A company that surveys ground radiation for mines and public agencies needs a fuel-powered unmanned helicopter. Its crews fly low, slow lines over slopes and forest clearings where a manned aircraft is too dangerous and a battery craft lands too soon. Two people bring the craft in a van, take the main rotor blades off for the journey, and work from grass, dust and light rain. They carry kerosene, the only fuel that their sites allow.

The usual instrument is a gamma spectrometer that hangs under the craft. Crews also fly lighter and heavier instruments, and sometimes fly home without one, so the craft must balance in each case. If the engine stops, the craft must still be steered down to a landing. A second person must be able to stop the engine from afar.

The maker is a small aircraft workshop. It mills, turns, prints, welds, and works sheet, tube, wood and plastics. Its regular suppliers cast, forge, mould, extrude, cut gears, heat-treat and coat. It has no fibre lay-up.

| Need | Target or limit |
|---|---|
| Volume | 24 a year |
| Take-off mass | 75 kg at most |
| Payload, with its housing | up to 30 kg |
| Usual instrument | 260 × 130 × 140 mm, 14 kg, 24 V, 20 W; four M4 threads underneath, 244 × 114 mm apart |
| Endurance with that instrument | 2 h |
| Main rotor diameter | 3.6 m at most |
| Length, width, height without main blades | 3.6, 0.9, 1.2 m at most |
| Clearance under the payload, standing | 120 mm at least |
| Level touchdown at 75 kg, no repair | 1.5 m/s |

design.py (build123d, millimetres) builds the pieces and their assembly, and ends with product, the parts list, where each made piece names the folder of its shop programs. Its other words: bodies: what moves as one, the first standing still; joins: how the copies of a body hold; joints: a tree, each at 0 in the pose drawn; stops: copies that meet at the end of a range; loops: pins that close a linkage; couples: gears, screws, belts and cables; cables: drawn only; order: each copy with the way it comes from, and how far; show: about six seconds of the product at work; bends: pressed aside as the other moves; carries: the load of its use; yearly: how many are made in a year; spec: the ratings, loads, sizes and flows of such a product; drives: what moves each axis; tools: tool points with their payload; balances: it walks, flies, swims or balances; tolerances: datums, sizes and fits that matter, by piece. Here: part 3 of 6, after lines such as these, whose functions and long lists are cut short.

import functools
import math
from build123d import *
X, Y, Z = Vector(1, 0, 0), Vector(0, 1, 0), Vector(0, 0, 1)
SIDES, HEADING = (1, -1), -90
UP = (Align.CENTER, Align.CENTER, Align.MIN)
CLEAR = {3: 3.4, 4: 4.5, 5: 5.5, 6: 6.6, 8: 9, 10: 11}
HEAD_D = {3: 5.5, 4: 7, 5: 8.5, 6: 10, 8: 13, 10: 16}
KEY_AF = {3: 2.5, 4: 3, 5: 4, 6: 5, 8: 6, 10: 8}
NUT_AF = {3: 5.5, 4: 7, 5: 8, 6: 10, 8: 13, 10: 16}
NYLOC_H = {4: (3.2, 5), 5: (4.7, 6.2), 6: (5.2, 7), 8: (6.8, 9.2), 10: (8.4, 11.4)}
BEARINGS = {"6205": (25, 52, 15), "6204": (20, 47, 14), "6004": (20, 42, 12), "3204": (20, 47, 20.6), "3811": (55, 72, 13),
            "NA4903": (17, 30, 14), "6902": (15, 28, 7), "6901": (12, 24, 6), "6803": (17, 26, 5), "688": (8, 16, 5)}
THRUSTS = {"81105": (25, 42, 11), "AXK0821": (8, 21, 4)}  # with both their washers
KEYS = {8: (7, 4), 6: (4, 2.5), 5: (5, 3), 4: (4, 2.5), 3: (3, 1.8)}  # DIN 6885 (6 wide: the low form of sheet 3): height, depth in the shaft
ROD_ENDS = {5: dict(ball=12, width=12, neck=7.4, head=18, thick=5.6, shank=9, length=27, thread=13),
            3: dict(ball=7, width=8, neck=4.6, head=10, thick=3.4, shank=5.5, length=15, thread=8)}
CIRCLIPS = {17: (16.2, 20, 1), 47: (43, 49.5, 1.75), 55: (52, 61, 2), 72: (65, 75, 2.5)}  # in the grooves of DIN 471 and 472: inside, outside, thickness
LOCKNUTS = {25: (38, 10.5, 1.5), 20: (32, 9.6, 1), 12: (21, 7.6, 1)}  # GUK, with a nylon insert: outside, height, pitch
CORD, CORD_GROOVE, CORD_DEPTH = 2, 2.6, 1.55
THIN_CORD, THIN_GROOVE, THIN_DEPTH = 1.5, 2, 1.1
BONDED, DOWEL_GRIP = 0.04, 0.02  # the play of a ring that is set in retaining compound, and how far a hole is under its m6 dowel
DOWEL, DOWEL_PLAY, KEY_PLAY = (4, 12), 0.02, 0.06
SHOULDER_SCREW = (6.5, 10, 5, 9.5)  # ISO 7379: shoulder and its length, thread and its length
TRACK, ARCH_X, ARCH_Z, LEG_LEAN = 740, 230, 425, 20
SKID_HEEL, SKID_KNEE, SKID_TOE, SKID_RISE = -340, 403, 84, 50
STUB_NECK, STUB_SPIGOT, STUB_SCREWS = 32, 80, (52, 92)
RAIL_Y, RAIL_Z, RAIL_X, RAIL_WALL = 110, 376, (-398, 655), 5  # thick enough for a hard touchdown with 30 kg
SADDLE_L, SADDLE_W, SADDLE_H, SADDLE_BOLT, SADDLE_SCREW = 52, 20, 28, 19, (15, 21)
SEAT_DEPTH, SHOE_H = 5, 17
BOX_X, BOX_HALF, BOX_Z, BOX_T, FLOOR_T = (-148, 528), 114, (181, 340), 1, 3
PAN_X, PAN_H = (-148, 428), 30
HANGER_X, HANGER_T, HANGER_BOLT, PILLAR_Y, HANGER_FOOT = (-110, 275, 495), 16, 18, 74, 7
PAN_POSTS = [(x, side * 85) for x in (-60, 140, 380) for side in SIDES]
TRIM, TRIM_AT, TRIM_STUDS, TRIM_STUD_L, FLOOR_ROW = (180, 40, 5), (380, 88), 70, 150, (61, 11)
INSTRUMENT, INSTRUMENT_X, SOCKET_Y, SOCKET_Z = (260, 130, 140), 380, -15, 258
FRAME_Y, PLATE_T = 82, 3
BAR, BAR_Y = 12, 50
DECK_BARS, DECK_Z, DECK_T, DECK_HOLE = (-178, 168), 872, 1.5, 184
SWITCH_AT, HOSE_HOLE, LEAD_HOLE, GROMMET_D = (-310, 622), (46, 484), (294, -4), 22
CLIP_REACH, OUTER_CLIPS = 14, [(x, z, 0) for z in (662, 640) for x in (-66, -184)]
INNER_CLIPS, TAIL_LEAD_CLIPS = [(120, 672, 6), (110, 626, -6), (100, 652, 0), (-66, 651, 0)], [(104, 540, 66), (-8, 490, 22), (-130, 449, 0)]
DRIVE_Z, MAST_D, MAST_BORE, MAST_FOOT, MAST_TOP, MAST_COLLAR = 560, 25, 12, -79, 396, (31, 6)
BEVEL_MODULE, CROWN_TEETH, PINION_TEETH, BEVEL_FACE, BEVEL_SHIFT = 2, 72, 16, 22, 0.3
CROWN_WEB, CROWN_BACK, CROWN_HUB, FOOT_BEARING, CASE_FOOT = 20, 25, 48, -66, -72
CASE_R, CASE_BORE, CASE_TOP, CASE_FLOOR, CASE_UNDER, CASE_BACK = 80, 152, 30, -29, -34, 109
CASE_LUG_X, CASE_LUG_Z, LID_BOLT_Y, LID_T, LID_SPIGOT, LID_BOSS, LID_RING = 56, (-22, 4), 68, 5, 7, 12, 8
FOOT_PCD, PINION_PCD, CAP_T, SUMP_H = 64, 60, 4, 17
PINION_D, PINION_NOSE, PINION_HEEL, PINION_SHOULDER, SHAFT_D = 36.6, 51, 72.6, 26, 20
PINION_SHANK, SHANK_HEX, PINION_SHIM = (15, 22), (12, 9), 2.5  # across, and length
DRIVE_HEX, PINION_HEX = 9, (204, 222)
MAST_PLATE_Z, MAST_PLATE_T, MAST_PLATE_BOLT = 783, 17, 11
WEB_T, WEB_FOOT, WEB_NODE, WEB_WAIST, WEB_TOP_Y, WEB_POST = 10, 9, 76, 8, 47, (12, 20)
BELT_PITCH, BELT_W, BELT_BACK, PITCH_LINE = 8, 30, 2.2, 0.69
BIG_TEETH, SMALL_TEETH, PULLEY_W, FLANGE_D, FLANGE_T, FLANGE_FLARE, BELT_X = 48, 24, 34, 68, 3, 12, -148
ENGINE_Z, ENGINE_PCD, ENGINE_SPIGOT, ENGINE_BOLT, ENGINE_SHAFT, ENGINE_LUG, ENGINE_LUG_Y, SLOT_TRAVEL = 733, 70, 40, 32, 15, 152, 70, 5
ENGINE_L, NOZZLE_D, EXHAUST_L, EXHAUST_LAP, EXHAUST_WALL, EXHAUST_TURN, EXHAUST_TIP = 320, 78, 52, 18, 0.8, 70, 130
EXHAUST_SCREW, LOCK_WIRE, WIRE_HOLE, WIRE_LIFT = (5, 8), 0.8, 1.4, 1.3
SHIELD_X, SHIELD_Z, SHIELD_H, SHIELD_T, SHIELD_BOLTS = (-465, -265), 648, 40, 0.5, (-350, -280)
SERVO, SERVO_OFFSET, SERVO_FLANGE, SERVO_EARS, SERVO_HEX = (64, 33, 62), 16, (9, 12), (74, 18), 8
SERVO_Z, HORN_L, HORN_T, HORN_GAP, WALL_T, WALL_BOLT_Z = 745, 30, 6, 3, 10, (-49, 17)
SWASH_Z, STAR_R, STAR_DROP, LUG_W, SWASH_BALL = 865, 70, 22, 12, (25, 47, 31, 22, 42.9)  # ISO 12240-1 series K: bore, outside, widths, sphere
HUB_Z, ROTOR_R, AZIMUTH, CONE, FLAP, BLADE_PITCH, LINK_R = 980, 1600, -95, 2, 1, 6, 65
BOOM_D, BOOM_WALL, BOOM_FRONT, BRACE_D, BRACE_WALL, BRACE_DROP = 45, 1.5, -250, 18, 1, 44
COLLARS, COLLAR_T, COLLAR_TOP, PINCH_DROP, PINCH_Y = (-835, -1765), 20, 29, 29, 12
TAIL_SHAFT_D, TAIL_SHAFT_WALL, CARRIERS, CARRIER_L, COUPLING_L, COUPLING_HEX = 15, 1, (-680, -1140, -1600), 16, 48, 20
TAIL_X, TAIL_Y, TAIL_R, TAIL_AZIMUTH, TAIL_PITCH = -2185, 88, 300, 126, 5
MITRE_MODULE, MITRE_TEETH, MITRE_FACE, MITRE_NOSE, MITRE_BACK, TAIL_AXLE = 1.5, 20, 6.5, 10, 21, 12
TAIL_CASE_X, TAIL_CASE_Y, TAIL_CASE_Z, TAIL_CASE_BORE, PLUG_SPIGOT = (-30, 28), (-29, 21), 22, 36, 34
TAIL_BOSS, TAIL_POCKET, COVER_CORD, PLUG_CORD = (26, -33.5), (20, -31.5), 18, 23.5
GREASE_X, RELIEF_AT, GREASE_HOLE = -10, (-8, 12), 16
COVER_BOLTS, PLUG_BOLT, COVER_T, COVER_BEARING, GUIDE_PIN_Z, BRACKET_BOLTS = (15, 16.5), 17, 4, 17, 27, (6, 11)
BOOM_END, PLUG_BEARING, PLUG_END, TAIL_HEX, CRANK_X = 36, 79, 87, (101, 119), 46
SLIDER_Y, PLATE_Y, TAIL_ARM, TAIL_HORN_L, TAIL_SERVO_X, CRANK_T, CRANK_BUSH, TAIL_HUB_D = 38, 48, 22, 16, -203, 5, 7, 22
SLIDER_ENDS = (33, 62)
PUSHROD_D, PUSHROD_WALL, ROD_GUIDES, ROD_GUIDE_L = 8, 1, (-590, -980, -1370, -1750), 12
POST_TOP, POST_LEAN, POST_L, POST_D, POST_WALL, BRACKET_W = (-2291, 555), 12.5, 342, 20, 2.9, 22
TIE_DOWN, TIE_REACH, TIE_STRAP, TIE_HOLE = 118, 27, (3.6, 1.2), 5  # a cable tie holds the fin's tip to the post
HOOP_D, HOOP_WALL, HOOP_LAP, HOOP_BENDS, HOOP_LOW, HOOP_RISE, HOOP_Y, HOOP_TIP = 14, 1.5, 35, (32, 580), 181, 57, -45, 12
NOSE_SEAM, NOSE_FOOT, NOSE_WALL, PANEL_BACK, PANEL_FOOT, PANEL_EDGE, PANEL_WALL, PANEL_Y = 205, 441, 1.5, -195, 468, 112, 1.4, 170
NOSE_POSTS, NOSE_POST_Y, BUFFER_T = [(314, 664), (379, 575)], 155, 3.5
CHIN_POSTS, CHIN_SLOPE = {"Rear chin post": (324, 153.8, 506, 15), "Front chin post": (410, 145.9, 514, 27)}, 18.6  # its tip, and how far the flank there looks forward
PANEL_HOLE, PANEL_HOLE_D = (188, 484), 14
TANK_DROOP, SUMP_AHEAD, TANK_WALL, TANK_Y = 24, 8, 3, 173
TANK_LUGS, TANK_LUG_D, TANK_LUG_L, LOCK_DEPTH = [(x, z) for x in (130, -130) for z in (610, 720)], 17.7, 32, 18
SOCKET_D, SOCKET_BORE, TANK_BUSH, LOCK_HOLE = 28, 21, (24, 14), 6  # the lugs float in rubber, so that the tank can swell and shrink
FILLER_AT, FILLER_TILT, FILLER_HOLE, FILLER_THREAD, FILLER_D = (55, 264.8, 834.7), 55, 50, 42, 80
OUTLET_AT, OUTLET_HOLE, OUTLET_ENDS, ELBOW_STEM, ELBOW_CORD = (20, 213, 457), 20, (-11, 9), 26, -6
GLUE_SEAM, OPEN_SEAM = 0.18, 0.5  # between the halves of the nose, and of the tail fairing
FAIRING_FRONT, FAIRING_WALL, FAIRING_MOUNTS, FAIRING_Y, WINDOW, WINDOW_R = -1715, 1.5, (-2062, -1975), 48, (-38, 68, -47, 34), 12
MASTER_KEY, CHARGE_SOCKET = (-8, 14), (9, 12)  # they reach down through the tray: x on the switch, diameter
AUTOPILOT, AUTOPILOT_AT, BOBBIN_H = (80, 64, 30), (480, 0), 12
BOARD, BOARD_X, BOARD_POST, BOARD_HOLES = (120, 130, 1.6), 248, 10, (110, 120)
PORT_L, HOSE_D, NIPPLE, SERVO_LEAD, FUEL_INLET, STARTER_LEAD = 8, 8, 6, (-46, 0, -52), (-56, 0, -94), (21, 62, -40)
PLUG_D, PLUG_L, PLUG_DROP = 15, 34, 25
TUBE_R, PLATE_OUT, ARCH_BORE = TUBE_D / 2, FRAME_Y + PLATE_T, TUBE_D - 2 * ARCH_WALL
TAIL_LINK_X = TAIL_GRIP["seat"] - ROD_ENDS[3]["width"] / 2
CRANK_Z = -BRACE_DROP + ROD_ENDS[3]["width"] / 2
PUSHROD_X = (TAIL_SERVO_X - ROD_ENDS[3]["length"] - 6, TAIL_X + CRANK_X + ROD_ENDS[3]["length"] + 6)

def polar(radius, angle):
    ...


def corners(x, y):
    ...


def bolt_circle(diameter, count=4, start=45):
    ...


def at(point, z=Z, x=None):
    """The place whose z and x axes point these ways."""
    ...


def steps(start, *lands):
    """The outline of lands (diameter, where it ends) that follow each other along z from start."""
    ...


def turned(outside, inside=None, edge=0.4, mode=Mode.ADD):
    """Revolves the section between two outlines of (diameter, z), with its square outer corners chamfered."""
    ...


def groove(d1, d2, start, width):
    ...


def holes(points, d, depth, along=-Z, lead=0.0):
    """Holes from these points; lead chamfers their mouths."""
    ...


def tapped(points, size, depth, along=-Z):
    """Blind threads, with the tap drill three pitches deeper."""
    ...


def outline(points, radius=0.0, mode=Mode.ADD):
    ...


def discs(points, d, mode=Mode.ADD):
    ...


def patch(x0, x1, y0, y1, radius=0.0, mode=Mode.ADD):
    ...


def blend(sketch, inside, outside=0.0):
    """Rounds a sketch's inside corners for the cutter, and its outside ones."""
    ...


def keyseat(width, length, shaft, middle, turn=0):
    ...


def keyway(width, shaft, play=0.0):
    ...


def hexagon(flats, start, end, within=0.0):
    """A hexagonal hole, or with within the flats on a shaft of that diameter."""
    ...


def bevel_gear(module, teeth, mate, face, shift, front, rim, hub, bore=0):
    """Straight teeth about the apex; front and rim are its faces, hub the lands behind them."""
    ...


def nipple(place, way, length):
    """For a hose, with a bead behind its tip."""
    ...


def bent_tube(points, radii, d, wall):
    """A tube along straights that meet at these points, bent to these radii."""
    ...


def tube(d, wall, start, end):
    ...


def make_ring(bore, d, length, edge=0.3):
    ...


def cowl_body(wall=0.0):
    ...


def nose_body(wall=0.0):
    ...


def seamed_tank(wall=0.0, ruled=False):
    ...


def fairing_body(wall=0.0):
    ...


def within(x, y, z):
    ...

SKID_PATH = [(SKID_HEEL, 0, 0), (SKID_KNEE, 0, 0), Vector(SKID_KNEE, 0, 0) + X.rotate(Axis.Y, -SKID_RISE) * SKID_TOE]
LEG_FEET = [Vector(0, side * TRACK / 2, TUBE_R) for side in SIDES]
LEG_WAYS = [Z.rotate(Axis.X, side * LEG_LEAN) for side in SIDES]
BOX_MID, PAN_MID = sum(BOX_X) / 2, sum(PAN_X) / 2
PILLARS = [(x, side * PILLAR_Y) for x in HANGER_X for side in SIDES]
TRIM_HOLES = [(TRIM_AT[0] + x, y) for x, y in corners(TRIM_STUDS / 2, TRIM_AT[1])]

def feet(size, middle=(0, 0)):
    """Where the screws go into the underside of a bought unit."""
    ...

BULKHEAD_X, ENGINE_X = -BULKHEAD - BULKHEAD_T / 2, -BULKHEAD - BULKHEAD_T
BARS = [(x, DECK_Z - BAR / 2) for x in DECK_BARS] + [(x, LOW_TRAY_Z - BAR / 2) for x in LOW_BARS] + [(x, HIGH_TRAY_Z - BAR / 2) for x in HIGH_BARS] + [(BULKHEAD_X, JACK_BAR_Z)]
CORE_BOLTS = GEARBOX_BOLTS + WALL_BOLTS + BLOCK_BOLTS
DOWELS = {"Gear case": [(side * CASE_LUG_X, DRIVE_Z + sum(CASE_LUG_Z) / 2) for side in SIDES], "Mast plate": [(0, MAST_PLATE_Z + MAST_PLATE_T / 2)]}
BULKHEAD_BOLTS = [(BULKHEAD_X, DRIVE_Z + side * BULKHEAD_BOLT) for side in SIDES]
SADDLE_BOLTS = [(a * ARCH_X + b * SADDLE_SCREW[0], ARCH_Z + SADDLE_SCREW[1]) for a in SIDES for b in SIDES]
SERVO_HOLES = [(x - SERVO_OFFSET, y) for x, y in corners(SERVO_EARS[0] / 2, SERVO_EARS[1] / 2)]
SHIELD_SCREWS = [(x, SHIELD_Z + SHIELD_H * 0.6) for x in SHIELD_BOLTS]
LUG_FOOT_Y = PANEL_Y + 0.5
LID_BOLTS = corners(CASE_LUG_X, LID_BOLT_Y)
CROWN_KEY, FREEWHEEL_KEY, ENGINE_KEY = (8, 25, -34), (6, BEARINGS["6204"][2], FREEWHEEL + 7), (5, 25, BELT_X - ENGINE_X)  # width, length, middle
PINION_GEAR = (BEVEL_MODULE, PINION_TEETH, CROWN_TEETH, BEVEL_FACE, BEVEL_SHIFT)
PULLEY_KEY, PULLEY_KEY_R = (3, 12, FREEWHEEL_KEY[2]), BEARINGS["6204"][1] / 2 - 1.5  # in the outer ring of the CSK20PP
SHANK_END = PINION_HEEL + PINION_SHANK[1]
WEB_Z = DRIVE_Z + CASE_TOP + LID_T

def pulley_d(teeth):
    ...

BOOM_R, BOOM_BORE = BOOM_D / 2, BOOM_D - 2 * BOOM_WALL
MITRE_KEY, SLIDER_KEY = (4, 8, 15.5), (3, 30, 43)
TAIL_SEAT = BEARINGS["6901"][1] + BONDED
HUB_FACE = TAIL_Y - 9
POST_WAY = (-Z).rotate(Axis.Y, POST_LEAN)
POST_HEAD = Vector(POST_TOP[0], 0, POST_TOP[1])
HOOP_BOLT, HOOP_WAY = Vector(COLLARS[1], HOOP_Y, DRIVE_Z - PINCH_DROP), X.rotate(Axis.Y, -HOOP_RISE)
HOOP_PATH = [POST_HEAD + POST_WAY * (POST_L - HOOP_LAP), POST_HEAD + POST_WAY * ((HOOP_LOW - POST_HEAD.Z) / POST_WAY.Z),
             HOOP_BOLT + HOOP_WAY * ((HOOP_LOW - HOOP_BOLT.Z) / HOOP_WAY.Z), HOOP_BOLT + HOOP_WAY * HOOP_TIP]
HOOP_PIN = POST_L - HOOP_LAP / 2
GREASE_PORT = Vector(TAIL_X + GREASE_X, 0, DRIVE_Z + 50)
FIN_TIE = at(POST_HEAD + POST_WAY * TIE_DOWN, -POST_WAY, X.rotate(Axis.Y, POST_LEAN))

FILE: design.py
def make_bearing_carrier():
    _, seat, width = BEARINGS["6902"]
    with BuildPart() as part:
        turned(steps(0, (BOOM_BORE - 0.5, CARRIER_L)), steps(0, (23, (CARRIER_L - width) / 2), (seat + BONDED, CARRIER_L)))
        for start in (2.5, CARRIER_L - 2.5 - CORD_GROOVE):
            groove(BOOM_BORE - 2 * CORD_DEPTH, BOOM_BORE, start, CORD_GROOVE)
    return part.part


def make_tail_case():
    """Its z runs along the output shaft, to the left, and its y down. It is closed on the right, and holds grease."""
    (back, front), (right, left), half = TAIL_CASE_X, TAIL_CASE_Y, TAIL_CASE_Z
    with BuildPart() as part:
        with BuildSketch(Plane.XY.offset(right)):
            outline([(front, -half), (front, half), (-19, half), (back, 15), (back, -15), (-19, -half)], 1.5)
        extrude(amount=left - right)
        with BuildSketch(Plane.XY.offset(right)):
            Circle(TAIL_BOSS[0] / 2)
        extrude(amount=TAIL_BOSS[1] - right)
        holes([(0, 0, left)], TAIL_CASE_BORE, left + MITRE_BACK - 0.5, lead=0.5)
        holes([(0, 0, 0)], TAIL_SEAT, MITRE_BACK + BEARINGS["6901"][2])
        holes([(0, 0, 0)], TAIL_POCKET[0], -TAIL_POCKET[1])
        holes([(GREASE_X, -half, 0), (RELIEF_AT[0], -half, RELIEF_AT[1])], 6, half / 2, Y)
        holes([(front, 0, 0)], PLUG_SPIGOT, front, -X, lead=0.5)
        tapped([(x, y, left) for x, y in corners(*COVER_BOLTS)], 3, 8)
        tapped([(front, y, z) for y, z in corners(PLUG_BOLT, PLUG_BOLT)], 3, 7, -X)
        tapped([(back, y, z) for z, y in corners(*BRACKET_BOLTS)], 4, 9, X)
    return part.part


def make_tail_cover():
    left, half, width = TAIL_CASE_Y[1], TAIL_CASE_Z, BEARINGS["6901"][2]
    with BuildPart() as part:
        turned(steps(COVER_BEARING, (TAIL_CASE_BORE - 0.06, left), (68, left + COVER_T)), steps(COVER_BEARING, (TAIL_SEAT, COVER_BEARING + width), (20, left + COVER_T)), 0.3)
        groove(TAIL_CASE_BORE - 2 * THIN_DEPTH, TAIL_CASE_BORE, COVER_CORD, THIN_GROOVE)
        with BuildSketch(Plane.XY.offset(COVER_BEARING)) as plan:
            patch(-20, 20, -half, half)
            patch(-5, 5, -GUIDE_PIN_Z - 5, 0)
            blend(plan, 3.5, 4)
        extrude(amount=left + COVER_T - COVER_BEARING, mode=Mode.INTERSECT)
        holes([(x, y, left) for x, y in corners(*COVER_BOLTS)], CLEAR[3], COVER_T, Z)
        holes([(0, -GUIDE_PIN_Z, left)], 4.1, COVER_T, Z)
    return part.part


def make_tail_plug():
    """Carries the input shaft, and plugs into the boom."""
    front, plug = TAIL_CASE_X[1], BOOM_BORE - 0.3
    with BuildPart() as part:
        turned(steps(MITRE_BACK + 0.5, (PLUG_SPIGOT - 0.06, front), (62, front + CAP_T), (plug, PLUG_END)), steps(MITRE_BACK + 0.5, (TAIL_SEAT, PLUG_BEARING + BEARINGS["6901"][2]), (20, PLUG_END)))
        groove(32, plug, CRANK_X + 9, 20)
        groove(PLUG_SPIGOT - 2 * THIN_DEPTH, PLUG_SPIGOT, PLUG_CORD, THIN_GROOVE)
        with BuildSketch():
            RectangleRounded(2 * TAIL_CASE_Z, 2 * TAIL_CASE_Z, 5)
        extrude(amount=PLUG_END, mode=Mode.INTERSECT)
        holes([(x, y, front) for x, y in corners(PLUG_BOLT, PLUG_BOLT)], CLEAR[3], CAP_T, Z)
        for way in (Y, -X):
            holes([(0, 0, CRANK_X)], 4, BOOM_D, way)
    return part.part


def make_input_shaft():
    with BuildPart() as part:
        turned(steps(MITRE_NOSE - 2, (16, MITRE_NOSE), (TAIL_AXLE, TAIL_HEX[0] - 2), (10.6, TAIL_HEX[1])), edge=0.3)
        groove(10.5, TAIL_AXLE, PLUG_END - 0.5, 2)  # relief of the M12 x 1 thread
        keyseat(*MITRE_KEY[:2], TAIL_AXLE, MITRE_KEY[2])
        hexagon(DRIVE_HEX - 0.1, *TAIL_HEX, within=11)
    return part.part


def make_input_spacer():
    return make_ring(TAIL_AXLE + 0.1, 15.5, PLUG_BEARING - MITRE_BACK - BEARINGS["6901"][2])


def make_nut_spacer():
    return make_ring(TAIL_AXLE + 0.1, 15.5, 4)


def make_output_shaft():
    end = -MITRE_BACK - BEARINGS["6901"][2] + 0.3
    with BuildPart() as part:
        turned(steps(end, (TAIL_AXLE, -MITRE_NOSE), (14.5, COVER_BEARING), (TAIL_AXLE, COVER_BEARING + 8), (TAIL_AXLE - 0.04, HUB_FACE), (9.98, TAIL_Y + 9)), edge=0.3)
        keyseat(*MITRE_KEY[:2], TAIL_AXLE, -MITRE_KEY[2])
        keyseat(*SLIDER_KEY[:2], TAIL_AXLE, SLIDER_KEY[2])
        tapped([(0, 0, end)], 4, 8, Z)
        holes([(0, 6, TAIL_Y)], 3, 12, -Y)
    return part.part


def make_pitch_slider():
    """Turns with the shaft on a feather key; its arms carry the links."""
    bore, _, width = BEARINGS["6803"]
    (start, end), half = SLIDER_ENDS, TAIL_LINK_X - ROD_ENDS[3]["width"] / 2
    with BuildPart() as part:
        turned(steps(start, (bore - BONDED, SLIDER_Y + width / 2), (19.5, PLATE_Y - 4), (2 * TAIL_ARM + 12, PLATE_Y + 4), (bore, end)), steps(start, (TAIL_AXLE, end)), 0.3)
        groove(CIRCLIPS[17][0], bore, SLIDER_Y - width / 2 - 1.1, 1.1)
        with BuildSketch(Plane.XY.offset(start)) as plan:
            Circle(10.5)
            patch(-half, half, -TAIL_ARM - 4, TAIL_ARM + 4)
            blend(plan, 3.5, 1.5)
        extrude(amount=end, mode=Mode.INTERSECT)
        keyway(SLIDER_KEY[0], TAIL_AXLE, KEY_PLAY)
        holes([(half, side * TAIL_ARM, PLATE_Y) for side in SIDES], 3, 2 * half, -X)
    return part.part


def make_pitch_ring():
    """The blades pull the slider outward, against the shoulder of its bearing's seat."""
    _, seat, width = BEARINGS["6803"]
    with BuildPart() as part:
        with BuildSketch(Plane.XY.offset(-4)) as plan:
            Circle(16)
            patch(-4.5, 4.5, -GUIDE_PIN_Z - 4.5, 26)
            blend(plan, 3.5, 2)
        extrude(amount=8)
        holes([(0, 0, -4)], seat + BONDED, 4 + width / 2, Z, lead=0.3)
        holes([(0, 0, -4)], 23, 8, Z)
        holes([(0, -GUIDE_PIN_Z, -4)], 4 - DOWEL_GRIP, 8, Z)
        holes([(0, 26, 0)], 4 - DOWEL_GRIP, 26, -Y)
    return part.part


def make_bellcrank():
    """About its pivot: one arm aft to the pitch ring, one inboard to the pushrod."""
    with BuildPart() as part:
        with BuildSketch() as plan:
            Circle(6.5)
            patch(-CRANK_X - 7, 0, -5, 5)
            patch(-4.5, 4.5, -SLIDER_Y - 4.5, 0)
            blend(plan, 3.5, 3)
            with Locations((-CRANK_X - 0.5, 0)):
                SlotCenterToCenter(3, 4.1, mode=Mode.SUBTRACT)
        extrude(amount=CRANK_T)
        holes([(0, 0, CRANK_T)], CRANK_BUSH, CRANK_T)
        holes([(0, -SLIDER_Y, CRANK_T)], 3, CRANK_T)
    return part.part


def make_crank_bush():
    return make_ring(4.1, CRANK_BUSH - 0.04, CRANK_T + 0.2, 0.2)


def make_crank_bracket():
    """A ring on the boom's end; its two screws also pin the boom to the tail box."""
    low = CRANK_Z + CRANK_T + 0.1
    with BuildPart() as part:
        with BuildSketch(Plane.XY.offset(-6)) as plan:
            Circle(BOOM_R + 3.5)
            outline([(10, -18), (SLIDER_Y - 8, low), (SLIDER_Y + 6, low), (SLIDER_Y + 6, low + 14), (20, -6)])
            blend(plan, 6.5, 1.5)
            Circle(BOOM_R + 0.05, mode=Mode.SUBTRACT)
        extrude(amount=12)
        tapped([(SLIDER_Y, low, 0)], 4, 9, Y)
        for way in (Y, -X):
            holes([(0, 0, 0)], CLEAR[4], BOOM_D, way)
    return part.part


def make_pushrod():
    with BuildPart() as part:
        tube(PUSHROD_D, PUSHROD_WALL, PUSHROD_X[1], PUSHROD_X[0])
    return part.part


def make_rod_guide():
    """Bonded on the pushrod, it slides in the brace and keeps the rod from buckling."""
    return make_ring(PUSHROD_D + 0.1, BRACE_D - 2 * BRACE_WALL - 2, ROD_GUIDE_L, 1)


def make_pushrod_end():
    with BuildPart() as part:
        turned(steps(-15, (PUSHROD_D - 2 * PUSHROD_WALL - 0.1, 0), (PUSHROD_D, 3)), edge=0.3)
        tapped([(0, 0, 3)], 3, 9)
    return part.part


# ---------------------------------------------------------------- guard, shells and tanks

def make_guard_bracket():
    """Its x and y are the craft's x and z, about the tail shaft."""
    back, seat = TAIL_CASE_X[0], Vector(POST_HEAD.X - TAIL_X, POST_HEAD.Z - DRIVE_Z)
    up, along = Vector(-POST_WAY.X, -POST_WAY.Z), Vector(-POST_WAY.Z, POST_WAY.X)
    with BuildPart() as part:
        with BuildSketch(Plane.XY.offset(-BRACKET_W / 2)) as side:
            outline([(back, -15), (back, 15), (back - 6, 15), (back - 6, 4), seat + along * 10 + up * 10, seat - along * 10 + up * 10, seat - along * 10, seat + along * 12, (back - 6, -4), (back - 6, -15)])
            blend(side, 3.2)
        extrude(amount=BRACKET_W)
        holes([(back, y, z) for z, y in corners(*BRACKET_BOLTS)], CLEAR[4], 6, -X)
        holes([seat], CLEAR[6], 10, up)
    return part.part


def make_guard_post():
    with BuildPart() as part:
        tube(POST_D, POST_WALL, 0, POST_L)
        holes([(POST_D, 0, HOOP_PIN)], 3, 2 * POST_D, -X)
    return part.part


def make_post_plug():
    with BuildPart() as part:
        turned(steps(0, (HOOP_D, 30)))
        tapped([(0, 0, 0)], 6, 14, Z)
    return part.part


def make_guard_hoop():
    with BuildPart() as part:
        bent_tube(HOOP_PATH, HOOP_BENDS, HOOP_D, HOOP_WALL)
        holes([HOOP_BOLT - Y * HOOP_D], CLEAR[5], 2 * HOOP_D, Y)
        holes([POST_HEAD + POST_WAY * HOOP_PIN - Y * HOOP_D], 3, 2 * HOOP_D, Y)
    return part.part


def make_hoop_plug():
    """Fills the hoop's end, where the collar's screw draws through it."""
    with BuildPart() as part:
        turned(steps(-2 * HOOP_TIP, (HOOP_D - 2 * HOOP_WALL - 0.1, 0), (HOOP_D, 3)))
        holes([(HOOP_D, 0, -HOOP_TIP)], CLEAR[5], 2 * HOOP_D, -X)
    return part.part


def make_hoop_spacer():
    return make_ring(CLEAR[5], 9, -HOOP_Y - HOOP_D / 2 - PINCH_Y)


def make_fairing_mount():
    reach = FAIRING_Y - FAIRING_WALL - 0.3
    with BuildPart() as part:
        with BuildSketch(Plane.XY.offset(-4)) as plan:
            Circle(BOOM_R + 2.5)
            patch(-reach, reach, -4, 4)
            blend(plan, 6.5)
            Circle(BOOM_R + 0.05, mode=Mode.SUBTRACT)
        extrude(amount=8)
        for side in SIDES:
            tapped([(side * reach, 0, 0)], 3, 9, -side * X)
    return part.part


def fairing_half():
    add(fairing_body() & within((-2400, FAIRING_FRONT), (OPEN_SEAM / 2, 100), (400, 700)))
    add(fairing_body(FAIRING_WALL), mode=Mode.SUBTRACT)
    holes([(x, 60, DRIVE_Z) for x in FAIRING_MOUNTS], CLEAR[4], 30, -Y)
    holes([POST_HEAD + POST_WAY * 30], POST_D + 3, 30, -POST_WAY)
    holes([(FIN_TIE * Pos(TIE_REACH, 0, 0)).position], TIE_HOLE, 20, Y)
    holes([GREASE_PORT], GREASE_HOLE, 25)  # a grease gun reaches the nipple through it


def make_right_fairing():
    with BuildPart() as part:
        fairing_half()
        mirror(about=Plane.XZ, mode=Mode.REPLACE)
        holes([HOOP_BOLT], 12, 25, Y)
    return part.part


def make_left_fairing():
    with BuildPart() as part:
        fairing_half()
        with BuildSketch(Plane((TAIL_X, 60, DRIVE_Z), x_dir=X, z_dir=-Y)):  # for the pitch slider
            patch(*WINDOW, WINDOW_R)
        extrude(amount=60, mode=Mode.SUBTRACT)
    return part.part


def chin(name, side=1):
    """The tip of a chin post, the way it leans, and the way its screw looks."""
    x, y, z, turn = CHIN_POSTS[name]
    lean = (-Z).rotate(Axis.Y, -turn)
    out, down = polar(1, CHIN_SLOPE)
    return Vector(x, side * y, z), lean, Y * side * out + lean * down


@functools.cache
def make_left_nose():
    with BuildPart() as part:
        add(nose_body() & within((NOSE_SEAM, 800), (GLUE_SEAM / 2, 200), (NOSE_FOOT, 900)))
        add(nose_body(NOSE_WALL), mode=Mode.SUBTRACT)
        holes([(x, 200, z) for x, z in NOSE_POSTS], 6, 70, -Y)
        for tip, _, way in map(chin, CHIN_POSTS):
            holes([tip - way], 4, 6, way)
    return part.part


@functools.cache
def make_left_panel():
    with BuildPart() as part:
        add(cowl_body() & within((PANEL_BACK, NOSE_SEAM - 1), (PANEL_EDGE, 200), (PANEL_FOOT, 900)))
        add(cowl_body(PANEL_WALL), mode=Mode.SUBTRACT)
        holes([(x, 200, z) for x, z in TANK_LUGS], TANK_BUSH[0] + 0.5, 70, -Y)
        holes([(PANEL_HOLE[0], 200, PANEL_HOLE[1])], PANEL_HOLE_D, 70, -Y)
    return part.part


FILLER_WAY = Z.rotate(Axis.X, -FILLER_TILT)


@functools.cache
def make_left_tank():
    with BuildPart() as part:
        add(seamed_tank())
        add(seamed_tank(TANK_WALL), mode=Mode.SUBTRACT)
        holes([Vector(FILLER_AT) + FILLER_WAY * 5], FILLER_HOLE, 18, -FILLER_WAY)
        holes([Vector(OUTLET_AT) - Z * 2], OUTLET_HOLE, 10, Z)
    return part.part


def mirrored(piece):
    with BuildPart() as part:
        add(piece)
        mirror(about=Plane.XZ, mode=Mode.REPLACE)
    return part.part


def make_right_nose():
    return mirrored(make_left_nose())


def make_right_panel():
    return mirrored(make_left_panel())


def make_right_tank():
    return mirrored(make_left_tank())


def make_tank_lug():
    """Welded on the tank's inner face, all four in one jig."""
    foot = TANK_Y - 0.1 - LUG_FOOT_Y
    with BuildPart() as part:
        turned(steps(0, (48, foot), (TANK_LUG_D, foot + TANK_LUG_L)), edge=0.6)
        holes([(12, 0, TANK_Y - 0.1 - PANEL_Y + LOCK_DEPTH)], LOCK_HOLE, 24, -X)
    return part.part


def make_filler_boss():
    """Welded into the tank; M42 x 2 inside."""
    with BuildPart() as part:
        turned(steps(-12, (FILLER_HOLE - 0.1, 0), (66, 4)), steps(-12, (FILLER_THREAD, 1), (FILLER_THREAD + 2, 4)))
    return part.part


def make_filler_neck():
    """Screws into the boss; M48 x 2 for the cap."""
    with BuildPart() as part:
        turned(steps(-8, (FILLER_THREAD, 5), (FILLER_D, 8)) + [(56, 13), (48, 13), (48, 30)], steps(-8, (34, 30)), 0.8)
        groove(39, FILLER_THREAD, 2.5, 2.5)
        groove(45, 48, 13, 4)
    return part.part


def make_outlet_boss():
    """The elbow's O-ring seals in its plain bore, and a nut inside holds the elbow. Water settles below the mouth."""
    inside, outside = OUTLET_ENDS
    with BuildPart() as part:
        turned(steps(inside, (OUTLET_HOLE - 0.1, 0), (32, outside)), steps(inside, (10.1, outside)), 0.8)
    return part.part


# ---------------------------------------------------------------- bought parts

@functools.cache
def make_screw(standard, size, length):
    """ISO 4762 cap screws, ISO 7380 button heads, ISO 4026 set screws and threaded rod."""
    tip = [(0.76 * size, -length), (size, -length + 0.12 * size), (size, 0)]
    head = {"ISO4762": [(HEAD_D[size], 0), (HEAD_D[size], 0.9 * size), (0.9 * HEAD_D[size], size)], "ROD": [], "ISO4026": [],
            "ISO7380": [(1.9 * size, 0), (1.9 * size, 0.08 * size), (1.7 * size, 0.22 * size), (0.8 * size, 0.55 * size)]}[standard]
    with BuildPart() as part:
        turned(tip + head, edge=0)
        if head:
            hexagon(KEY_AF[size] * (1 if standard == "ISO4762" else 0.66), 0.45 * head[-1][1], size)
        if standard == "ISO4026":
            hexagon(size / 2, -length / 2, 0)
    return part.part

@functools.cache
def make_nut(standard, size):
    """ISO 10511 nuts with a nylon insert, and ISO 4035 thin nuts."""
    body, high = NYLOC_H[size] if standard == "ISO10511" else (size / 2, size / 2)
    with BuildPart() as part:
        with BuildSketch():
            RegularPolygon(NUT_AF[size] / 2, 6, major_radius=False)
        extrude(amount=body)
        Cylinder(0.45 * NUT_AF[size], high, align=UP)
        holes([(0, 0, 0)], size, high, Z)
    return part.part


def make_shoulder_screw():
    shoulder, reach, size, length = SHOULDER_SCREW
    with BuildPart() as part:
        turned(steps(-reach - length, (size, -reach), (shoulder - 0.03, 0), (10, 4.5)))
        hexagon(3, 2, 4.5)
    return part.part


def make_drilled_screw():
    with BuildPart() as part:
        add(make_screw("ISO4762", *EXHAUST_SCREW))
        holes([(0, EXHAUST_SCREW[0], WIRE_LIFT)], WIRE_HOLE, 2 * EXHAUST_SCREW[0], -Y)
    return part.part


def make_lock_wire():
    """It runs from head to head, twisted so that it tightens each; drawn as one plain strand."""
    with BuildPart() as part:
        Torus(NOZZLE_D / 2 + 1 + WIRE_LIFT + 0.1, LOCK_WIRE / 2)
    return part.part


def make_pin(d, length):
    with BuildPart() as part:
        turned(steps(0, (d, length)), edge=d / 10)
    return part.part


def make_key(width, length, _=0, square=False):
    with BuildPart() as part:
        with BuildSketch(Plane((0, 0, 0), x_dir=Z, z_dir=X)):
            (Rectangle if square else SlotOverall)(length, width)
        extrude(amount=KEYS[width][0])
    return part.part


def make_o_ring(bore, cord=CORD):
    with BuildPart() as part:
        Torus((bore + cord) / 2, cord / 2)
    return part.part


def make_circlip(size):
    inside, outside, thick = CIRCLIPS[size]
    with BuildPart() as part:
        turned(steps(0, (outside, thick)), steps(0, (inside, thick)), 0)
        Box(outside, size / 8, 3 * thick, align=(Align.MIN, Align.CENTER, Align.CENTER), mode=Mode.SUBTRACT)
    return part.part


def make_locknut(size):
    outside, high, _ = LOCKNUTS[size]
    with BuildPart() as part:
        turned([(outside - 6, 0), (outside, 1.5), (outside, high - 3), (outside - 5, high - 3), (outside - 5, high)], steps(0, (size, high)), 0.3)
        with PolarLocations(outside / 2, 4):
            Box(4, size / 5, 3 * high, mode=Mode.SUBTRACT)
    return part.part


def make_race(name, outer, edge=0.3):
    bore, outside, width = BEARINGS[name]
    split = bore + 0.32 * (outside - bore)
    return make_ring(split + 0.4, outside, width) if outer else make_ring(bore, split, width, edge)


def make_thrust_race(name, housing):
    """The housing washer with the cage, or the shaft washer."""
    bore, outside, width = THRUSTS[name]
    return make_ring(bore + 1, outside, 0.7 * width, 0.2) if housing else make_ring(bore, outside - 0.6, 0.3 * width, 0.2)


def make_freewheel():
    with BuildPart() as part:
        add(make_ring(*BEARINGS["6204"]))
        keyway(FREEWHEEL_KEY[0], SHAFT_D)
        add(within((PULLEY_KEY_R, 30), (-PULLEY_KEY[0] / 2, PULLEY_KEY[0] / 2), (0, 20)), mode=Mode.SUBTRACT)
    return part.part


def spherical_seat(sphere, width):
    with BuildSketch(Plane.XZ) as section:
        Circle(sphere / 2)
        patch(0, sphere, -width / 2, width / 2, mode=Mode.INTERSECT)
    return section.sketch


def make_swash_ball():
    with BuildPart() as part:
        revolve(spherical_seat(SWASH_BALL[4], SWASH_BALL[2]), Axis.Z)
        holes([(0, 0, SWASH_BALL[2])], SWASH_BALL[0] + 0.1, 2 * SWASH_BALL[2])
    return part.part


def make_swash_socket():
    with BuildPart() as part:
        turned(steps(-SWASH_BALL[3] / 2, (SWASH_BALL[1], SWASH_BALL[3] / 2)))
        revolve(spherical_seat(SWASH_BALL[4] + 0.2, SWASH_BALL[2]), Axis.Z, mode=Mode.SUBTRACT)
    return part.part


def make_rod_end(size):
    """Its shank points along x."""
    end = ROD_ENDS[size]
    with BuildPart() as part:
        Cylinder(end["head"] / 2, end["thick"])
        with Locations(at((end["head"] / 2 - 1.5, 0, 0), X, Y)):
            Cone(end["thick"] / 2 - 0.2, end["shank"] / 2, 0.9 * size, align=UP)
        with Locations(at((end["length"], 0, 0), -X, Y)):
            Cylinder(end["shank"] / 2, end["length"] - end["head"] / 2 + 1.5 - 0.9 * size, align=UP)
        revolve(spherical_seat(end["ball"] + 0.15, end["thick"] + 0.6), Axis.Z, mode=Mode.SUBTRACT)
        holes([(end["length"], 0, 0)], size, end["thread"], -X)
    return part.part


def make_rod_ball(size):
    end = ROD_ENDS[size]
    with BuildPart() as part:
        revolve(spherical_seat(end["ball"], math.sqrt(end["ball"] ** 2 - end["neck"] ** 2)), Axis.Z)
        Cylinder(end["neck"] / 2, end["width"])
        Cylinder(size / 2 + 0.03, end["width"], mode=Mode.SUBTRACT)
    return part.part


def make_bevel_gear(module, teeth, mate, face, shift, front, rim, hub, bore, key, keys=1):
    with BuildPart() as part:
        bevel_gear(module, teeth, mate, face, shift, front, rim, hub, bore)
        with PolarLocations(0, keys):
            keyway(key, bore)
    return part.part


def make_crown_gear():
    return make_bevel_gear(BEVEL_MODULE, CROWN_TEETH, PINION_TEETH, BEVEL_FACE, -BEVEL_SHIFT, CROWN_WEB, CROWN_BACK, [(42, CROWN_HUB)], MAST_D, CROWN_KEY[0], keys=2)


def make_pinion():
    """Its flanks are generated, and lapped with those of its crown gear; both are drawn as arcs."""
    end = SHANK_END + SHANK_HEX[1]
    with BuildPart() as part:
        bevel_gear(*PINION_GEAR, PINION_NOSE, PINION_HEEL, [(PINION_SHANK[0], SHANK_END), (SHANK_HEX[0] + 1.5, end)])
        turned(steps(PINION_NOSE, (PINION_D, end)), edge=0, mode=Mode.INTERSECT)
        hexagon(SHANK_HEX[0] - 0.02, SHANK_END, end, within=PINION_SHANK[0])
    return part.part


def make_mitre_gear():
    return make_bevel_gear(MITRE_MODULE, MITRE_TEETH, MITRE_TEETH, MITRE_FACE, 0, MITRE_NOSE, 18, [(19, MITRE_BACK - 0.6), (15.7, MITRE_BACK)], TAIL_AXLE, MITRE_KEY[0])


def make_belt():
    """Drawn by its back; its teeth lie in the pulleys' grooves."""
    span, big, small = ENGINE_Z - DRIVE_Z, pulley_d(BIG_TEETH) / 2, pulley_d(SMALL_TEETH) / 2
    lean = math.degrees(math.asin((big - small) / span))
    with BuildPart() as part:
        for grow, mode in ((BELT_BACK, Mode.ADD), (0.03, Mode.SUBTRACT)):
            (a, b), (c, d) = polar(big + grow, lean), polar(small + grow, lean)
            with BuildSketch() as plan:
                Circle(big + grow)
                discs([(0, span)], 2 * (small + grow))
                outline([(a, b), (c, span + d), (-c, span + d), (-a, b)])
            extrude(plan.sketch, amount=BELT_W, mode=mode)
    return part.part


def make_engine():
    """Its z runs forward from the flange: reduction gear, intake, compressor and combustor, nozzle."""
    with BuildPart() as part:
        turned([(NOZZLE_D, -ENGINE_L), (NOZZLE_D, -296), (92, -290), (128, -248), (128, -112), (104, -100), (80, -98), (80, -62), (96, -56), (96, -12), (88, -8), (88, 0), (ENGINE_SPIGOT, 0), (ENGINE_SPIGOT, 10)],
               steps(-ENGINE_L, (64, -270), (0, -20), (SHAFT_D + 0.1, 10)))
        for start in range(-94, -66, 6):
            groove(72, 82, start, 3)
        with Locations(Rot(0, 90, 0) * Pos(ENGINE_LUG, 0, 0)):
            Cylinder(9, 2 * ENGINE_LUG_Y)
        with Locations((0, 62, -88)):  # the starter-generator
            Cylinder(21, 74, align=UP)
        nipple(Vector(FUEL_INLET) - Z * 20, Z, 20)
        tapped([(x, y, 0) for x, y in bolt_circle(ENGINE_PCD)], 6, 12)
        for side in SIDES:
            tapped([(side * ENGINE_LUG_Y, 0, -ENGINE_LUG)], 5, 12, -side * X)
        for way in EXHAUST_WAYS:
            holes([(0, 0, -ENGINE_L + EXHAUST_LAP / 2)], EXHAUST_SCREW[0], NOZZLE_D, way)
    return part.part


def make_engine_shaft():
    seat = BELT_X - ENGINE_X - PULLEY_W / 2 - FLANGE_T
    with BuildPart() as part:
        turned(steps(-19.9, (SHAFT_D, seat), (ENGINE_SHAFT, seat + PULLEY_W + 2 * FLANGE_T - 0.5), (10, ENGINE_TIP)))
        keyseat(*ENGINE_KEY[:2], ENGINE_SHAFT, ENGINE_KEY[2])
    return part.part


def make_servo():
    """Its z runs out along the shaft from the top of the case."""
    with BuildPart() as part:
        for length, start, end in ((SERVO[0], 0, -SERVO[2]), (SERVO_EARS[0] + 11, -SERVO_FLANGE[0], -SERVO_FLANGE[1])):
            with BuildSketch(Plane.XY.offset(start)):
                patch(-SERVO_OFFSET - length / 2, -SERVO_OFFSET + length / 2, -SERVO[1] / 2, SERVO[1] / 2, 3.5)
            extrude(amount=end - start)
        holes([(x, y, 0) for x, y in SERVO_HOLES], CLEAR[4], SERVO[2])
        holes([(0, 0, 0)], 12.1, 10)
        holes([SERVO_LEAD], 8, 5, -X)
    return part.part


def make_servo_output():
    with BuildPart() as part:
        turned(steps(-9.9, (12, HORN_GAP + HORN_T - 0.2)), edge=0)
        hexagon(SERVO_HEX - 0.02, HORN_GAP, HORN_GAP + HORN_T, within=12)
        tapped([(0, 0, HORN_GAP + HORN_T - 0.2)], 4, 9)
    return part.part


def make_unit(size, ports=()):
    """A cased unit with a lid seam, threads underneath, and sockets or nipples (place, way, diameter)."""
    with BuildPart() as part:
        for start, end, inset in ((0, size[2] - 6, 0), (size[2] - 6, size[2] - 5, 0.6), (size[2] - 5, size[2], 0)):
            with BuildSketch(Plane.XY.offset(start)):
                RectangleRounded(size[0] - 2 * inset, size[1] - 2 * inset, 5)
            extrude(amount=end - start)
        for place, way, d in ports:
            if d == NIPPLE:
                nipple(place, way, PORT_L)
            else:
                with Locations(at(place, way)):
                    Cylinder(d / 2, PORT_L, align=UP)
        tapped([(x, y, 0) for x, y in feet(size)], 4, 8, Z)
    return part.part


def make_master_switch():
    """Its key and its charging socket are reached from below, with the nose on."""
    with BuildPart() as part:
        add(make_unit(UNITS["Master switch"], PORTS["Master switch"] + [((x, 0, 0), -Z, d) for x, d in (MASTER_KEY, CHARGE_SOCKET)]))
        with Locations(at((MASTER_KEY[0], 0, -PORT_L), -Z)):
            Box(3, MASTER_KEY[1] - 1, 18, align=UP)
    return part.part


def make_payload_plug():
    """Its z runs out from the socket, and its x down."""
    with BuildPart() as part:
        turned(steps(0, (PLUG_D, PLUG_L)), steps(0, (12, PORT_L - 1), (0, PLUG_L)), 0.8)
        with Locations(at((0, 0, PLUG_L - PLUG_D / 2), X, Y)):
            Cone(6, 4, PLUG_DROP, align=UP)
    return part.part


def make_fitting(*lands, start, bore=0):
    """A turned fitting, from the end of its thread."""
    with BuildPart() as part:
        turned(steps(start, *lands), steps(start, (bore, lands[-1][1])) if bore else None, 0.5)
    return part.part


def make_tube_plug(d, wall):
    """Drawn over its ribs."""
    return make_fitting((d - 2 * wall + 0.6, 0), (d, 3), start=-d // 2)


def make_isolator():
    with BuildPart() as part:
        turned(steps(0, (12, BOBBIN_H), (4, BOBBIN_H + 6)))
        holes([(0, 0, 0)], 4, 7, Z)
    return part.part


def make_grommet(panel, bore=14):
    with BuildPart() as part:
        turned(steps(-2.5, (GROMMET_D + 2, 0), (GROMMET_D, panel), (GROMMET_D + 5, panel + 2.5)), steps(-2.5, (bore, panel + 2.5)), 1)
    return part.part


def make_cable_clip():
    """Its z runs out from the plate, and its eye along x."""
    with BuildPart() as part:
        Cylinder(4, CLIP_REACH, align=UP)
        with Locations(at((0, 0, CLIP_REACH), X)):
            Cylinder(6.5, 6)
            Cylinder(4.5, 12, mode=Mode.SUBTRACT)
        holes([(0, 0, 0)], 4, 8, Z)
    return part.part


def make_fin_tie():
    """Round the post, whose axis is its z, and through the fin ahead of it."""
    width, thick = TIE_STRAP
    with BuildPart() as part:
        with BuildSketch(mode=Mode.PRIVATE) as loop:
            Circle(POST_D / 2)
            patch(0, TIE_REACH - thick / 2, -POST_D / 2, POST_D / 2)
            fillet(loop.vertices().group_by(Axis.X)[-1], 1)
        with BuildSketch():
            offset(loop.sketch, thick)
            add(loop.sketch, mode=Mode.SUBTRACT)
        extrude(amount=width / 2, both=True)
        with Locations((6, POST_D / 2 + 2, 0)):
            Box(5, 4, 6)  # its head
    return part.part


def make_standoff():
    with BuildPart() as part:
        with BuildSketch():
            RegularPolygon(2.75, 6, major_radius=False)
            Circle(1.5, mode=Mode.SUBTRACT)
        extrude(amount=BOARD_POST)
    return part.part


def make_filler_cap():
    with BuildPart() as part:
        turned([(56, 0), (56, 13), (48, 18), (12, 18), (12, 25), (6, 25), (6, 34)], steps(0, (48, 14), (2, 34)))
        with PolarLocations(30, 8):
            Cylinder(4.5, 40, mode=Mode.SUBTRACT)
    return part.part


def make_hose_elbow():
    with BuildPart() as part:
        turned(steps(-ELBOW_STEM, (10, 0), (14, 14)))
        groove(10 - 2 * THIN_DEPTH, 10, ELBOW_CORD, THIN_GROOVE)
        nipple((0, 0, 8), X, 20)
        holes([(0, 0, -ELBOW_STEM)], 4, ELBOW_STEM + 10, Z)
        holes([(0, 0, 8)], 3.5, 20, X)
    return part.part


def make_outlet_nut():
    with BuildPart() as part:
        with BuildSketch():
            RegularPolygon(7, 6, major_radius=False)
            Circle(5, mode=Mode.SUBTRACT)
        extrude(amount=5)
    return part.part


def make_switch():
    with BuildPart() as part:
        with Locations((0, 0, -13)):
            Box(13, 8, 10, align=UP)
        with Locations((0, 0, -18.1)):
            Box(10, 0.8, 5.1, align=UP)
        turned([(6, -3), (6, 5), (3, 5), (3, 8), (5, 9), (5, 17), (3, 18)], edge=0)  # its lever is pulled before it can be thrown
    return part.part


# ---------------------------------------------------------------- where the copies go

PLACES, BODIES, FASTENERS = {}, {"frame": []}, {}


def fit(name, body, *places):
    for place in places:
        PLACES.setdefault(name, []).append(place)
        BODIES.setdefault(body, []).append(f"{name}-{len(PLACES[name])}")


def screws(name, kind, body, points, way=-Z, frame=Location()):
    """Screws of this kind whose heads bear at these points and whose shanks point this way."""
    FASTENERS[name] = kind
    fit(name, body, *(frame * at(point, -way) for point in points))


def nuts(name, kind, body, points, way, frame=Location()):
    screws(name, kind, body, points, -way, frame)


def bearing(name, inner_body, outer_body, place):
    fit(f"{name} inner ring", inner_body, place)
    fit(f"{name} outer ring", outer_body, place)


def through_plates(name, kind, spots, sides=SIDES, washer=0):
    for side in sides:
        screws(name, kind, "frame", [(x, side * (PLATE_OUT + washer), z) for x, z in spots], -side * Y)
        if washer:
            fit("Slot washer", "frame", *(at((x, side * PLATE_OUT, z), side * Y) for x, z in spots))


def spot(place, *point):
    return (place * Pos(*point)).position if point else place.position


def way_of(place, way):
    return spot(place, *way) - place.position


def across(x, z=0.0):
    return at((x, 0, z), X, Y)


def rod_end(size, link, lug, centre, way, toward, screw, length):
    """A rod end whose screw points along way into a lug of that body, and whose shank looks toward a point."""
    shank = (toward - centre).normalized()
    fit(f"Rod end M{size}", link, at(centre, way - shank * way.dot(shank), shank))
    fit(f"Rod end ball M{size}", lug, at(centre, way, shank - way * way.dot(shank)))
    screws(screw, f"ISO4762 M{size}x{length}", lug, [centre - way * ROD_ENDS[size]["width"] / 2], way)


def stud(name, size, length, link, a, b, locked=SIDES):
    """Threaded rod midway between two faces, with a lock nut on them."""
    way = (b - a).normalized()
    screws(name, f"ROD M{size}x{length}", link, [(a + b) / 2 - way * length / 2], way)
    for side in locked:
        nuts(f"Lock nut M{size}", f"ISO4035 M{size}", link, [a if side > 0 else b], way * side)


def rod(name, size, length, link, first, second):
    """A control rod; first and second are (lug's body, centre, way of the screw, its name, its length)."""
    for (lug, centre, way, *screw), other in ((first, second), (second, first)):
        rod_end(size, link, lug, centre, way, other[1], *screw)
    inward = (second[1] - first[1]).normalized() * ROD_ENDS[size]["length"]
    stud(name, size, length, link, first[1] + inward, second[1] - inward)
    BALLS[link] = (first[0], first[1], second[0], second[1])


BALLS, WIDE_WASHER = {}, 1.2
EXHAUST_WAYS, ENGINE_TIP = [X.rotate(Axis.Z, angle) for angle in (90, 210, 330)], 78
SIDE_VIEW = at((0, 0, 0), -Y, X)

# Frame
fit("Side plate", "frame", Pos(0, -FRAME_Y, 0) * SIDE_VIEW, Pos(0, PLATE_OUT, 0) * SIDE_VIEW)
fit("Cross bar", "frame", *(at((x, 0, z), Z, Y) for x, z in BARS))
through_plates("Frame screw", "ISO7380 M5x12", CORE_BOLTS + BARS[2:])
through_plates("Deck bar screw", "ISO7380 M5x12", BARS[:2])
through_plates("Bulkhead screw", "ISO7379 M5x20", BULKHEAD_BOLTS)
fit("Deck", "frame", Pos(0, 0, DECK_Z))
screws("Deck screw", "ISO7380 M4x10", "frame", [(x, side * BAR_Y, DECK_Z + DECK_T) for x in DECK_BARS for side in SIDES])
fit("Heat shield", "frame", Pos(0, 0, SHIELD_Z))
through_plates("Shield screw", "ISO7380 M4x10", SHIELD_SCREWS)
fit("Stop switch", "frame", at((SWITCH_AT[0], PLATE_OUT, SWITCH_AT[1]), Y))
nuts("Switch nut", "ISO4035 M6", "frame", [(SWITCH_AT[0], PLATE_OUT, SWITCH_AT[1])], Y)
for side in SIDES:
    nuts("Shield nut", "ISO10511 M4", "frame", [(x, side * (FRAME_Y - SHIELD_T), z) for x, z in SHIELD_SCREWS], -side * Y)
    fit("Tank socket", "frame", *(at((x, side * PLATE_OUT, z), side * Y, X * math.copysign(1, x)) for x, z in TANK_LUGS))
    screws("Socket screw", "ISO4762 M6x16", "frame", [(x, side * (PLATE_OUT + 5), z) for x, z in TANK_LUGS], -side * Y)
    nuts("Socket nut", "ISO10511 M6", "frame", [(x, side * FRAME_Y, z) for x, z in TANK_LUGS], -side * Y)
    fit("Nose post", "frame", *(at((x, side * PLATE_OUT, z), side * Y) for x, z in NOSE_POSTS))
    screws("Nose post screw", "ISO4762 M4x12", "frame", [(x, side * FRAME_Y, z) for x, z in NOSE_POSTS], side * Y)
    fit("Hose grommet", "frame", at((HOSE_HOLE[0], side * FRAME_Y, HOSE_HOLE[1]), side * Y))
    fit("Frame dowel", "frame", *(at((x, side * (PLATE_OUT - DOWEL[1]), z), side * Y) for spots in DOWELS.values() for x, z in spots))
    for name, (x, _, z, _) in CHIN_POSTS.items():
        fit(name, "frame", at((x, side * PLATE_OUT, z), side * Y, chin(name)[1]))
        screws("Nose post screw", "ISO4762 M4x12", "frame", [(x, side * FRAME_Y, z)], side * Y)
    for clips, way, foot, head in ((OUTER_CLIPS, side * Y, PLATE_OUT, FRAME_Y), (INNER_CLIPS + TAIL_LEAD_CLIPS * (side > 0), -side * Y, FRAME_Y, PLATE_OUT)):
        fit("Cable clip", "frame", *(at((x, side * foot, z), way, X.rotate(Axis.Y, -slope)) for x, z, slope in clips))
        screws("Clip screw", "ISO7380 M4x10", "frame", [(x, side * head, z) for x, z, _ in clips], way)

# Landing gear, rails and payload box
fit("Arch", "frame", *(Pos(end * ARCH_X, 0, 0) for end in SIDES))
for side, foot, way in zip(SIDES, LEG_FEET, LEG_WAYS):
    toe = Vector(SKID_PATH[2]) - Vector(SKID_PATH[1])
    fit("Skid", "frame", Pos(foot))
    fit("Skid plug", "frame", at(foot + X * SKID_HEEL, -X), at(foot + SKID_PATH[2], toe, Y))
    fit("Rail", "frame", Pos(0, side * RAIL_Y, 0) * across(0, RAIL_Z))
    fit("Rail plug", "frame", at((RAIL_X[0], side * RAIL_Y, RAIL_Z), -X), at((RAIL_X[1], side * RAIL_Y, RAIL_Z), X))
    screws("Saddle screw", "ISO4762 M5x12", "frame", [(x, side * FRAME_Y, z) for x, z in SADDLE_BOLTS], side * Y)
    for end in SIDES:
        fit("Skid stub", "frame", at(foot + X * end * ARCH_X, way, X))
        screws("Leg screw", "ISO7380 M4x8", "frame", [foot + way * s + X * (end * ARCH_X + TUBE_R) for s in STUB_SCREWS], -X)
        fit("Saddle", "frame", at((end * ARCH_X, side * PLATE_OUT, ARCH_Z), side * Y, -side * X))
        fit("Cross saddle", "frame", Pos(end * ARCH_X, side * RAIL_Y, ARCH_Z) * SIDE_VIEW)
        fit("Rail shoe", "frame", Pos(end * ARCH_X, side * RAIL_Y, RAIL_Z))
        screws("Rail bolt", "ISO4762 M5x80", "frame", [(end * ARCH_X + b * SADDLE_BOLT, side * RAIL_Y, RAIL_Z - SHOE_H) for b in SIDES], Z)
    for x in HANGER_X:
        for name in ("Hanger", "Hanger cap"):
            fit(name, "frame", at((x, side * RAIL_Y, RAIL_Z), side * X, side * Y))
        screws("Hanger screw", "ISO4762 M5x25", "frame", [(x, side * RAIL_Y + b * HANGER_BOLT, RAIL_Z + 16) for b in SIDES])
FLOOR_Z = BOX_Z[0] - FLOOR_T
fit("Box shell", "frame", at((BOX_MID, 0, BOX_Z[1]), -Z, X))
fit("Box floor", "frame", Pos(0, 0, FLOOR_Z))
fit("Box pillar", "frame", *(Pos(x, y, BOX_Z[0]) for x, y in PILLARS))
screws("Box top screw", "ISO4762 M5x20", "frame", [(x, y, BOX_Z[1] + HANGER_FOOT) for x, y in PILLARS])
screws("Box floor screw", "ISO7380 M5x12", "frame", [(x, y, FLOOR_Z) for x, y in PILLARS], Z)
fit("Belly pan", "frame", Pos(PAN_MID, 0, FLOOR_Z - PAN_H))
fit("Pan post", "frame", *(Pos(x, y, FLOOR_Z - PAN_H + BOX_T) for x, y in PAN_POSTS))
screws("Pan post screw", "ISO7380 M4x12", "frame", [(x, y, BOX_Z[0]) for x, y in PAN_POSTS])
screws("Pan screw", "ISO7380 M4x10", "frame", [(x, y, FLOOR_Z - PAN_H) for x, y in PAN_POSTS], Z)
fit("Instrument", "frame", Pos(INSTRUMENT_X, 0, BOX_Z[0]))
fit("Trim weight", "frame", *(Pos(TRIM_AT[0], side * TRIM_AT[1], BOX_Z[0]) for side in SIDES))
screws("Trim stud", f"ROD M6x{TRIM_STUD_L}", "frame", [(x, y, FLOOR_Z - 10) for x, y in TRIM_HOLES], Z)
nuts("Trim stud nut", "ISO10511 M6", "frame", [(x, y, FLOOR_Z) for x, y in TRIM_HOLES], -Z)
nuts("Trim nut", "ISO10511 M6", "frame", [(x, y, BOX_Z[0] + TRIM[2]) for x, y in TRIM_HOLES], Z)
fit("Grommet", "frame", at((BOX_X[1] - BOX_T, SOCKET_Y, SOCKET_Z), X))
fit("Payload plug", "frame", at((INSTRUMENT_X + INSTRUMENT[0] / 2 + 1, SOCKET_Y, SOCKET_Z), X, -Z))
screws("Instrument screw", "ISO7380 M4x10", "frame", [(x, y, FLOOR_Z) for x, y in feet(INSTRUMENT, (INSTRUMENT_X, 0))], Z)

# Main gearbox
GEARBOX, ROTOR = Pos(0, 0, DRIVE_Z), Pos(0, 0, HUB_Z) * Rot(0, 0, AZIMUTH)
MAST, PINION, ENGINE = GEARBOX * Rot(0, 0, AZIMUTH), at((0, 0, DRIVE_Z), -X, -Z), across(ENGINE_X, ENGINE_Z)
MAST_CAP, PINION_CAP = at((0, 0, DRIVE_Z + CASE_FOOT), -Z), PINION * Pos(0, 0, CASE_BACK)
LID = GEARBOX * Pos(0, 0, CASE_TOP)


def key(name, body, frame, shaft, size):
    fit(name, body, frame * Pos(shaft / 2 - KEYS[size[0]][1], 0, size[2]))


fit("Gear case", "frame", GEARBOX)
fit("Gear lid", "frame", LID)
fit("Lid O-ring", "frame", LID * Pos(0, 0, -LID_SPIGOT + 2 + CORD_GROOVE / 2))
screws("Lid screw", "ISO4762 M5x16", "frame", [(x, y, LID_T) for x, y in LID_BOLTS[2:]], -Z, LID)
fit("Pylon web", "frame", across(CASE_LUG_X, WEB_Z))
screws("Web foot screw", "ISO4762 M5x25", "frame", [(x, y, LID_T + WEB_FOOT) for x, y in LID_BOLTS[:2]], -Z, LID)
screws("Web top screw", "ISO4762 M5x30", "frame", [(CASE_LUG_X, side * WEB_TOP_Y, MAST_PLATE_Z + MAST_PLATE_T) for side in SIDES])
